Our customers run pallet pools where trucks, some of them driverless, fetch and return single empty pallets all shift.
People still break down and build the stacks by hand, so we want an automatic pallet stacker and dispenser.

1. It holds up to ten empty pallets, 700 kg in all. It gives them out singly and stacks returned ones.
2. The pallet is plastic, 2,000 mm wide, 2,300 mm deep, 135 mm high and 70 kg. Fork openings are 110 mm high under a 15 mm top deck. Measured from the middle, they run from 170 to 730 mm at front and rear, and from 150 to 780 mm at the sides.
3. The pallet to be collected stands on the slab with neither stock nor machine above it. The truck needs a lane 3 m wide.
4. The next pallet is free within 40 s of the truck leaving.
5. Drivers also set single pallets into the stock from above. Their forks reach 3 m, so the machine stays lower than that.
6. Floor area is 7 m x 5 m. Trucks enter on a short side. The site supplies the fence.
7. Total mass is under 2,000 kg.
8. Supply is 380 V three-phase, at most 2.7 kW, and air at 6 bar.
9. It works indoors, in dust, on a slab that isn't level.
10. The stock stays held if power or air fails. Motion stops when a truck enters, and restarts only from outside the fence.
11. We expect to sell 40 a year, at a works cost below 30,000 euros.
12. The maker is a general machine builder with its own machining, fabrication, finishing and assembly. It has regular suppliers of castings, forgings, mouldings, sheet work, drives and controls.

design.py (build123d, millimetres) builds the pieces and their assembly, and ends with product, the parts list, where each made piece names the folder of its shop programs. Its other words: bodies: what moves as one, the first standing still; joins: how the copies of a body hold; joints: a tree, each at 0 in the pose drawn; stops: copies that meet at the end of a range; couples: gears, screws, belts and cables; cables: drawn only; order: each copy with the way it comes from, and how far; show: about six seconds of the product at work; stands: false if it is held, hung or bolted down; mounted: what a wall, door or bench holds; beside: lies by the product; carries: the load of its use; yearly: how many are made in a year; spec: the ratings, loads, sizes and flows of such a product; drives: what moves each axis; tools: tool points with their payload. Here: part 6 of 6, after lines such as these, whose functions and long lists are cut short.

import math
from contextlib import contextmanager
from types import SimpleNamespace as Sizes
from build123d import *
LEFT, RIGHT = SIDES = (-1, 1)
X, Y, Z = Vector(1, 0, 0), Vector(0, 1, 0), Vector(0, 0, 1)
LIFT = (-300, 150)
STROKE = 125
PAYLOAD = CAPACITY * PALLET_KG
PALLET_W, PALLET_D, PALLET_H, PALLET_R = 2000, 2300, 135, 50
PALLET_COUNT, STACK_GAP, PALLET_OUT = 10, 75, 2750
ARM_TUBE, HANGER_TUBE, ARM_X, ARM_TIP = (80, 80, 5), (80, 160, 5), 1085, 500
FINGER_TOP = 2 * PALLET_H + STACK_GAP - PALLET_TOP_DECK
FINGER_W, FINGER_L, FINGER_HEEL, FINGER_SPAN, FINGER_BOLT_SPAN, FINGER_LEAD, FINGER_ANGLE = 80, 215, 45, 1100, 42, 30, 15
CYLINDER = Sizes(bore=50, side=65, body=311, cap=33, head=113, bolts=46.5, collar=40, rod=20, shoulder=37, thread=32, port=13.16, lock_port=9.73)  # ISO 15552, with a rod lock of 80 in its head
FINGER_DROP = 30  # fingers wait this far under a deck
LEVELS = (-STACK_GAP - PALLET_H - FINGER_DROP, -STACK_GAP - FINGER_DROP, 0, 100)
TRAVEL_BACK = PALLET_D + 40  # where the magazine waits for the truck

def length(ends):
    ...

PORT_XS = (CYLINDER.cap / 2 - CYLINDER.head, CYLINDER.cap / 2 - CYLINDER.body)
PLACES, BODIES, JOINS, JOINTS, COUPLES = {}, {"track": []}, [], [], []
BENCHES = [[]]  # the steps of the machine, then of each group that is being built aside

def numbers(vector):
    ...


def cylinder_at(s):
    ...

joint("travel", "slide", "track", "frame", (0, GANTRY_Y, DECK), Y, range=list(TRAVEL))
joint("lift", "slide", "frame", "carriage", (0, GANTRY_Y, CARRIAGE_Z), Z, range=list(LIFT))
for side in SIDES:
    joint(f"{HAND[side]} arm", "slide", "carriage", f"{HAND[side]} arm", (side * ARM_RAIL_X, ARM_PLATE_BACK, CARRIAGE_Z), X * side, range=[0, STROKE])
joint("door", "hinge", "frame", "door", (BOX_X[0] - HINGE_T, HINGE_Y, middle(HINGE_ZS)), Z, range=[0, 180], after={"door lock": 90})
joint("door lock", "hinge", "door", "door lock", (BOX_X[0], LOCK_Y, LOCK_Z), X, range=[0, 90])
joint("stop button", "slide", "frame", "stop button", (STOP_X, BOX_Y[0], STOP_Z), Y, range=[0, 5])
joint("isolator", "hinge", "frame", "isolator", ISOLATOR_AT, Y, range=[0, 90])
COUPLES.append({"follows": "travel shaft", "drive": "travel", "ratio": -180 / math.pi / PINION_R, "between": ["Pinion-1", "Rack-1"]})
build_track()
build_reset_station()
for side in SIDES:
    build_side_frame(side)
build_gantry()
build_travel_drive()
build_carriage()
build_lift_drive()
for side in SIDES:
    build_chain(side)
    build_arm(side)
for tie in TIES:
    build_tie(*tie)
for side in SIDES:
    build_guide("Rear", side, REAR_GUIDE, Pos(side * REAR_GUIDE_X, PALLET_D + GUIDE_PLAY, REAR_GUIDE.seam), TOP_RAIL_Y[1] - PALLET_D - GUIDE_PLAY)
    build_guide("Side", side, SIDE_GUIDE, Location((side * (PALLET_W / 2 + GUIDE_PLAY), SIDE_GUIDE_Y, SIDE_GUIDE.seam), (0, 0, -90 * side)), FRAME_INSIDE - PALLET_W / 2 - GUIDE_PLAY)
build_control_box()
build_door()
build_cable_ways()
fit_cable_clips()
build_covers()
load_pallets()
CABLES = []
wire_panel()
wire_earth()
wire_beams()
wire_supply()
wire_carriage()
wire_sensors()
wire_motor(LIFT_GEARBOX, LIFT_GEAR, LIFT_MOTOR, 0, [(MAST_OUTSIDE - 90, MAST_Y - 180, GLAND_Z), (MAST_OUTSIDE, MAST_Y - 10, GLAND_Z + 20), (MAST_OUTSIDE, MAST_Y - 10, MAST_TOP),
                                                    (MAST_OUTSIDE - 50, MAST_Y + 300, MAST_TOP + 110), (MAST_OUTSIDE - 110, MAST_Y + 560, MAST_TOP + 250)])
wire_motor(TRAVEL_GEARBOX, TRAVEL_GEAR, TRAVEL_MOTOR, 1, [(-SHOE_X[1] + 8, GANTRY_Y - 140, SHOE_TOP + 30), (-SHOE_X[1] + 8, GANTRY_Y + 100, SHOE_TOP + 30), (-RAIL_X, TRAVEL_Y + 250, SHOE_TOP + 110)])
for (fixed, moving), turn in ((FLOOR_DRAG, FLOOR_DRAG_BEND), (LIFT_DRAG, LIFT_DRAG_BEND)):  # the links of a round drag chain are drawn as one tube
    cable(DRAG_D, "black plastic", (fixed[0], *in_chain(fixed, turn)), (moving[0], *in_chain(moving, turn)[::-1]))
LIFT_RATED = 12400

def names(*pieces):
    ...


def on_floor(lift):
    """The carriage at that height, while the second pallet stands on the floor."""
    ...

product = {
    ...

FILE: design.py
    "joints": JOINTS,
    "couples": COUPLES,
    "stops": [{"joint": "door", "at": 0, "between": ["Door-1", "Door seal-1"]}],
    # Travel: 3.75 N m x 40 x 0.85 on a radius of 75. Arms: 6 bar on the piston's rod side.
    # Lift: 10.1 N m x 75 x 0.85 on a radius of 52; its inverter limits the torque to 780 N m, under the ratings of gearbox and coupling.
    "drives": [{"joint": "travel", "by": ["Travel motor-1", "Travel rotor-1"], "rated": 1700, "peak": 2400, "speed": 275, "brake": True},
               {"joint": "lift", "by": ["Lift motor-1", "Lift rotor-1"], "rated": LIFT_RATED, "peak": 15000, "speed": 100, "brake": True},
               {"joint": "left arm", "by": ["Arm cylinder-1", "Cylinder rod-1"], "rated": 700, "peak": 990, "speed": 150},
               {"joint": "right arm", "by": ["Arm cylinder-2", "Cylinder rod-2"], "rated": 700, "peak": 990, "speed": 150}],
    "tools": [{"on": f"Arm-{k + 1}", "at": [s * (ARM_X + FINGER_HEEL - FINGER_L + 55), PALLET_D / 2, FINGER_TOP], "payload_kg": PAYLOAD / 2} for k, s in enumerate(SIDES)],
    "carries": [{"on": names("Finger"), "newtons": round(PAYLOAD * 9.81)}],
    "stands": False,
    "mounted": [*names("Foot disc", "Post base", "Chain tray"), "Mast base-1"],  # by the installer's floor anchors, which aren't drawn
    "beside": ["Pallet-1"],  # it lies on the floor inside the bay
    # Rails
    #   380 V, three phases and earth, 10 A: inlet, 4 x 2.5 mm2 in the floor's drag chain, terminals, isolator, breaker, two contactors in series, inverters.
    #   24 V, 6.2 A: the power supply, fed behind the breaker, for PLC, screen, safety relay, brakes, valves, sensors and beacon.
    #   Air, 6 bar, all outside the control box: inlet, hose 8, dump valve and filter regulator, hose 8 in the lift's drag chain, valve manifold, hoses 6 to the cylinders and 4 to their rod locks.
    # Lift motor, 3.5 A and 4.3 A peak: the 5.6 A inverter with its braking resistor, by 4 x 1.5 + 2 x 0.75 mm2 up the mast.
    # Travel motor, 1.5 A and 2.2 A peak: the 2.3 A inverter, by the same cable over the rear shoe. Both fans sit on the rotors.
    # Brakes, 1.2 A each: the auxiliary contacts of both contactors in series, a brake relay on a PLC output, and the pair in the motor's cable. They close by spring.
    # That pair leaves the motor's cable under the inverter, and is drawn as a lead that ends there
    # Encoders: the PLC's two counters, by a screened cable beside each motor's.
    # Four valve coils, two to a lead, the coil of the rod locks' valve, and four cylinder switches: the valve box's distributor, one trunk in the lift's drag chain to the PLC.
    # Without current the arms' valves shut all ports and the rod locks' valve vents, so springs clamp the rods and the stack stays held.
    # Four level, one home, two stock and two floor sensors: the mast's upper distributor, one trunk to the PLC. Beacon and screen: the PLC.
    # The floor sensors look along the bay at the pallet's corner blocks, and tell an empty bay, a pallet at its stops and one half way in.
    # Two final limits of the lift, one of the travel and two slack-chain switches: the mast's lower distributor, one trunk to the safety relay.
    # Reset station outside the fence, with its own stop button, both beam eyes and the site's gate switch: 12 cores in the floor's drag chain to the safety relay.
    # Stop button on the box: two channels to the safety relay, which drops both contactors, with them the brakes, and the valves' supply.
    # Carriage, arms and chains move in the open inside the site's fence. Only the station resets the relay; the beams are muted while the contactors are off for a truck.
    "cables": CABLES,
    "order": BENCHES[0],
    "show": [{"move": {"lift": LEVELS[3]}, "seconds": 0.4},
             {"move": {"travel": TRAVEL_BACK}, "seconds": 1.2},
             {"move": {"pallet 1": PALLET_OUT}, "seconds": 0.7},
             {"move": {"travel": 0}, "seconds": 1},
             {"move": on_floor(LEVELS[0] + FINGER_DROP), "seconds": 0.9},
             {"move": on_floor(LEVELS[0]), "seconds": 0.2},
             {"move": {"left arm": STROKE, "right arm": STROKE}, "seconds": 0.6},
             {"move": on_floor(LEVELS[1]), "seconds": 0.5},
             {"move": {"left arm": 0, "right arm": 0}, "seconds": 0.6},
             {"move": on_floor(LEVELS[1] + FINGER_DROP), "seconds": 0.2},
             {"move": {**on_floor(0), "pallet 3": STACK_GAP}, "seconds": 0.5}],
    "spec": {"grams": 1730000,
             "volts": 380, "watts": 2700,
             "work": [{"drive": "lift", "by": "motor", "out": "lift", "travel": length(LIFT), "newtons": round(PAYLOAD * 9.81), "rated": LIFT_RATED}],
             # The air comes through hoses and valves; only its way from the elbow into each cylinder is listed
             "flows": [{"of": "air", "bar": 6, "bore": 3, "in": numbers((cylinder_at(s) * Pos(PORT_XS[0], 0, CYLINDER.side / 2 + 14)).position + Y * 25),
                        "out": numbers((cylinder_at(s) * Pos(-CYLINDER.head - CYLINDER.cap, 0, (CYLINDER.bore + CYLINDER.rod) / 4)).position)} for s in SIDES]},
}
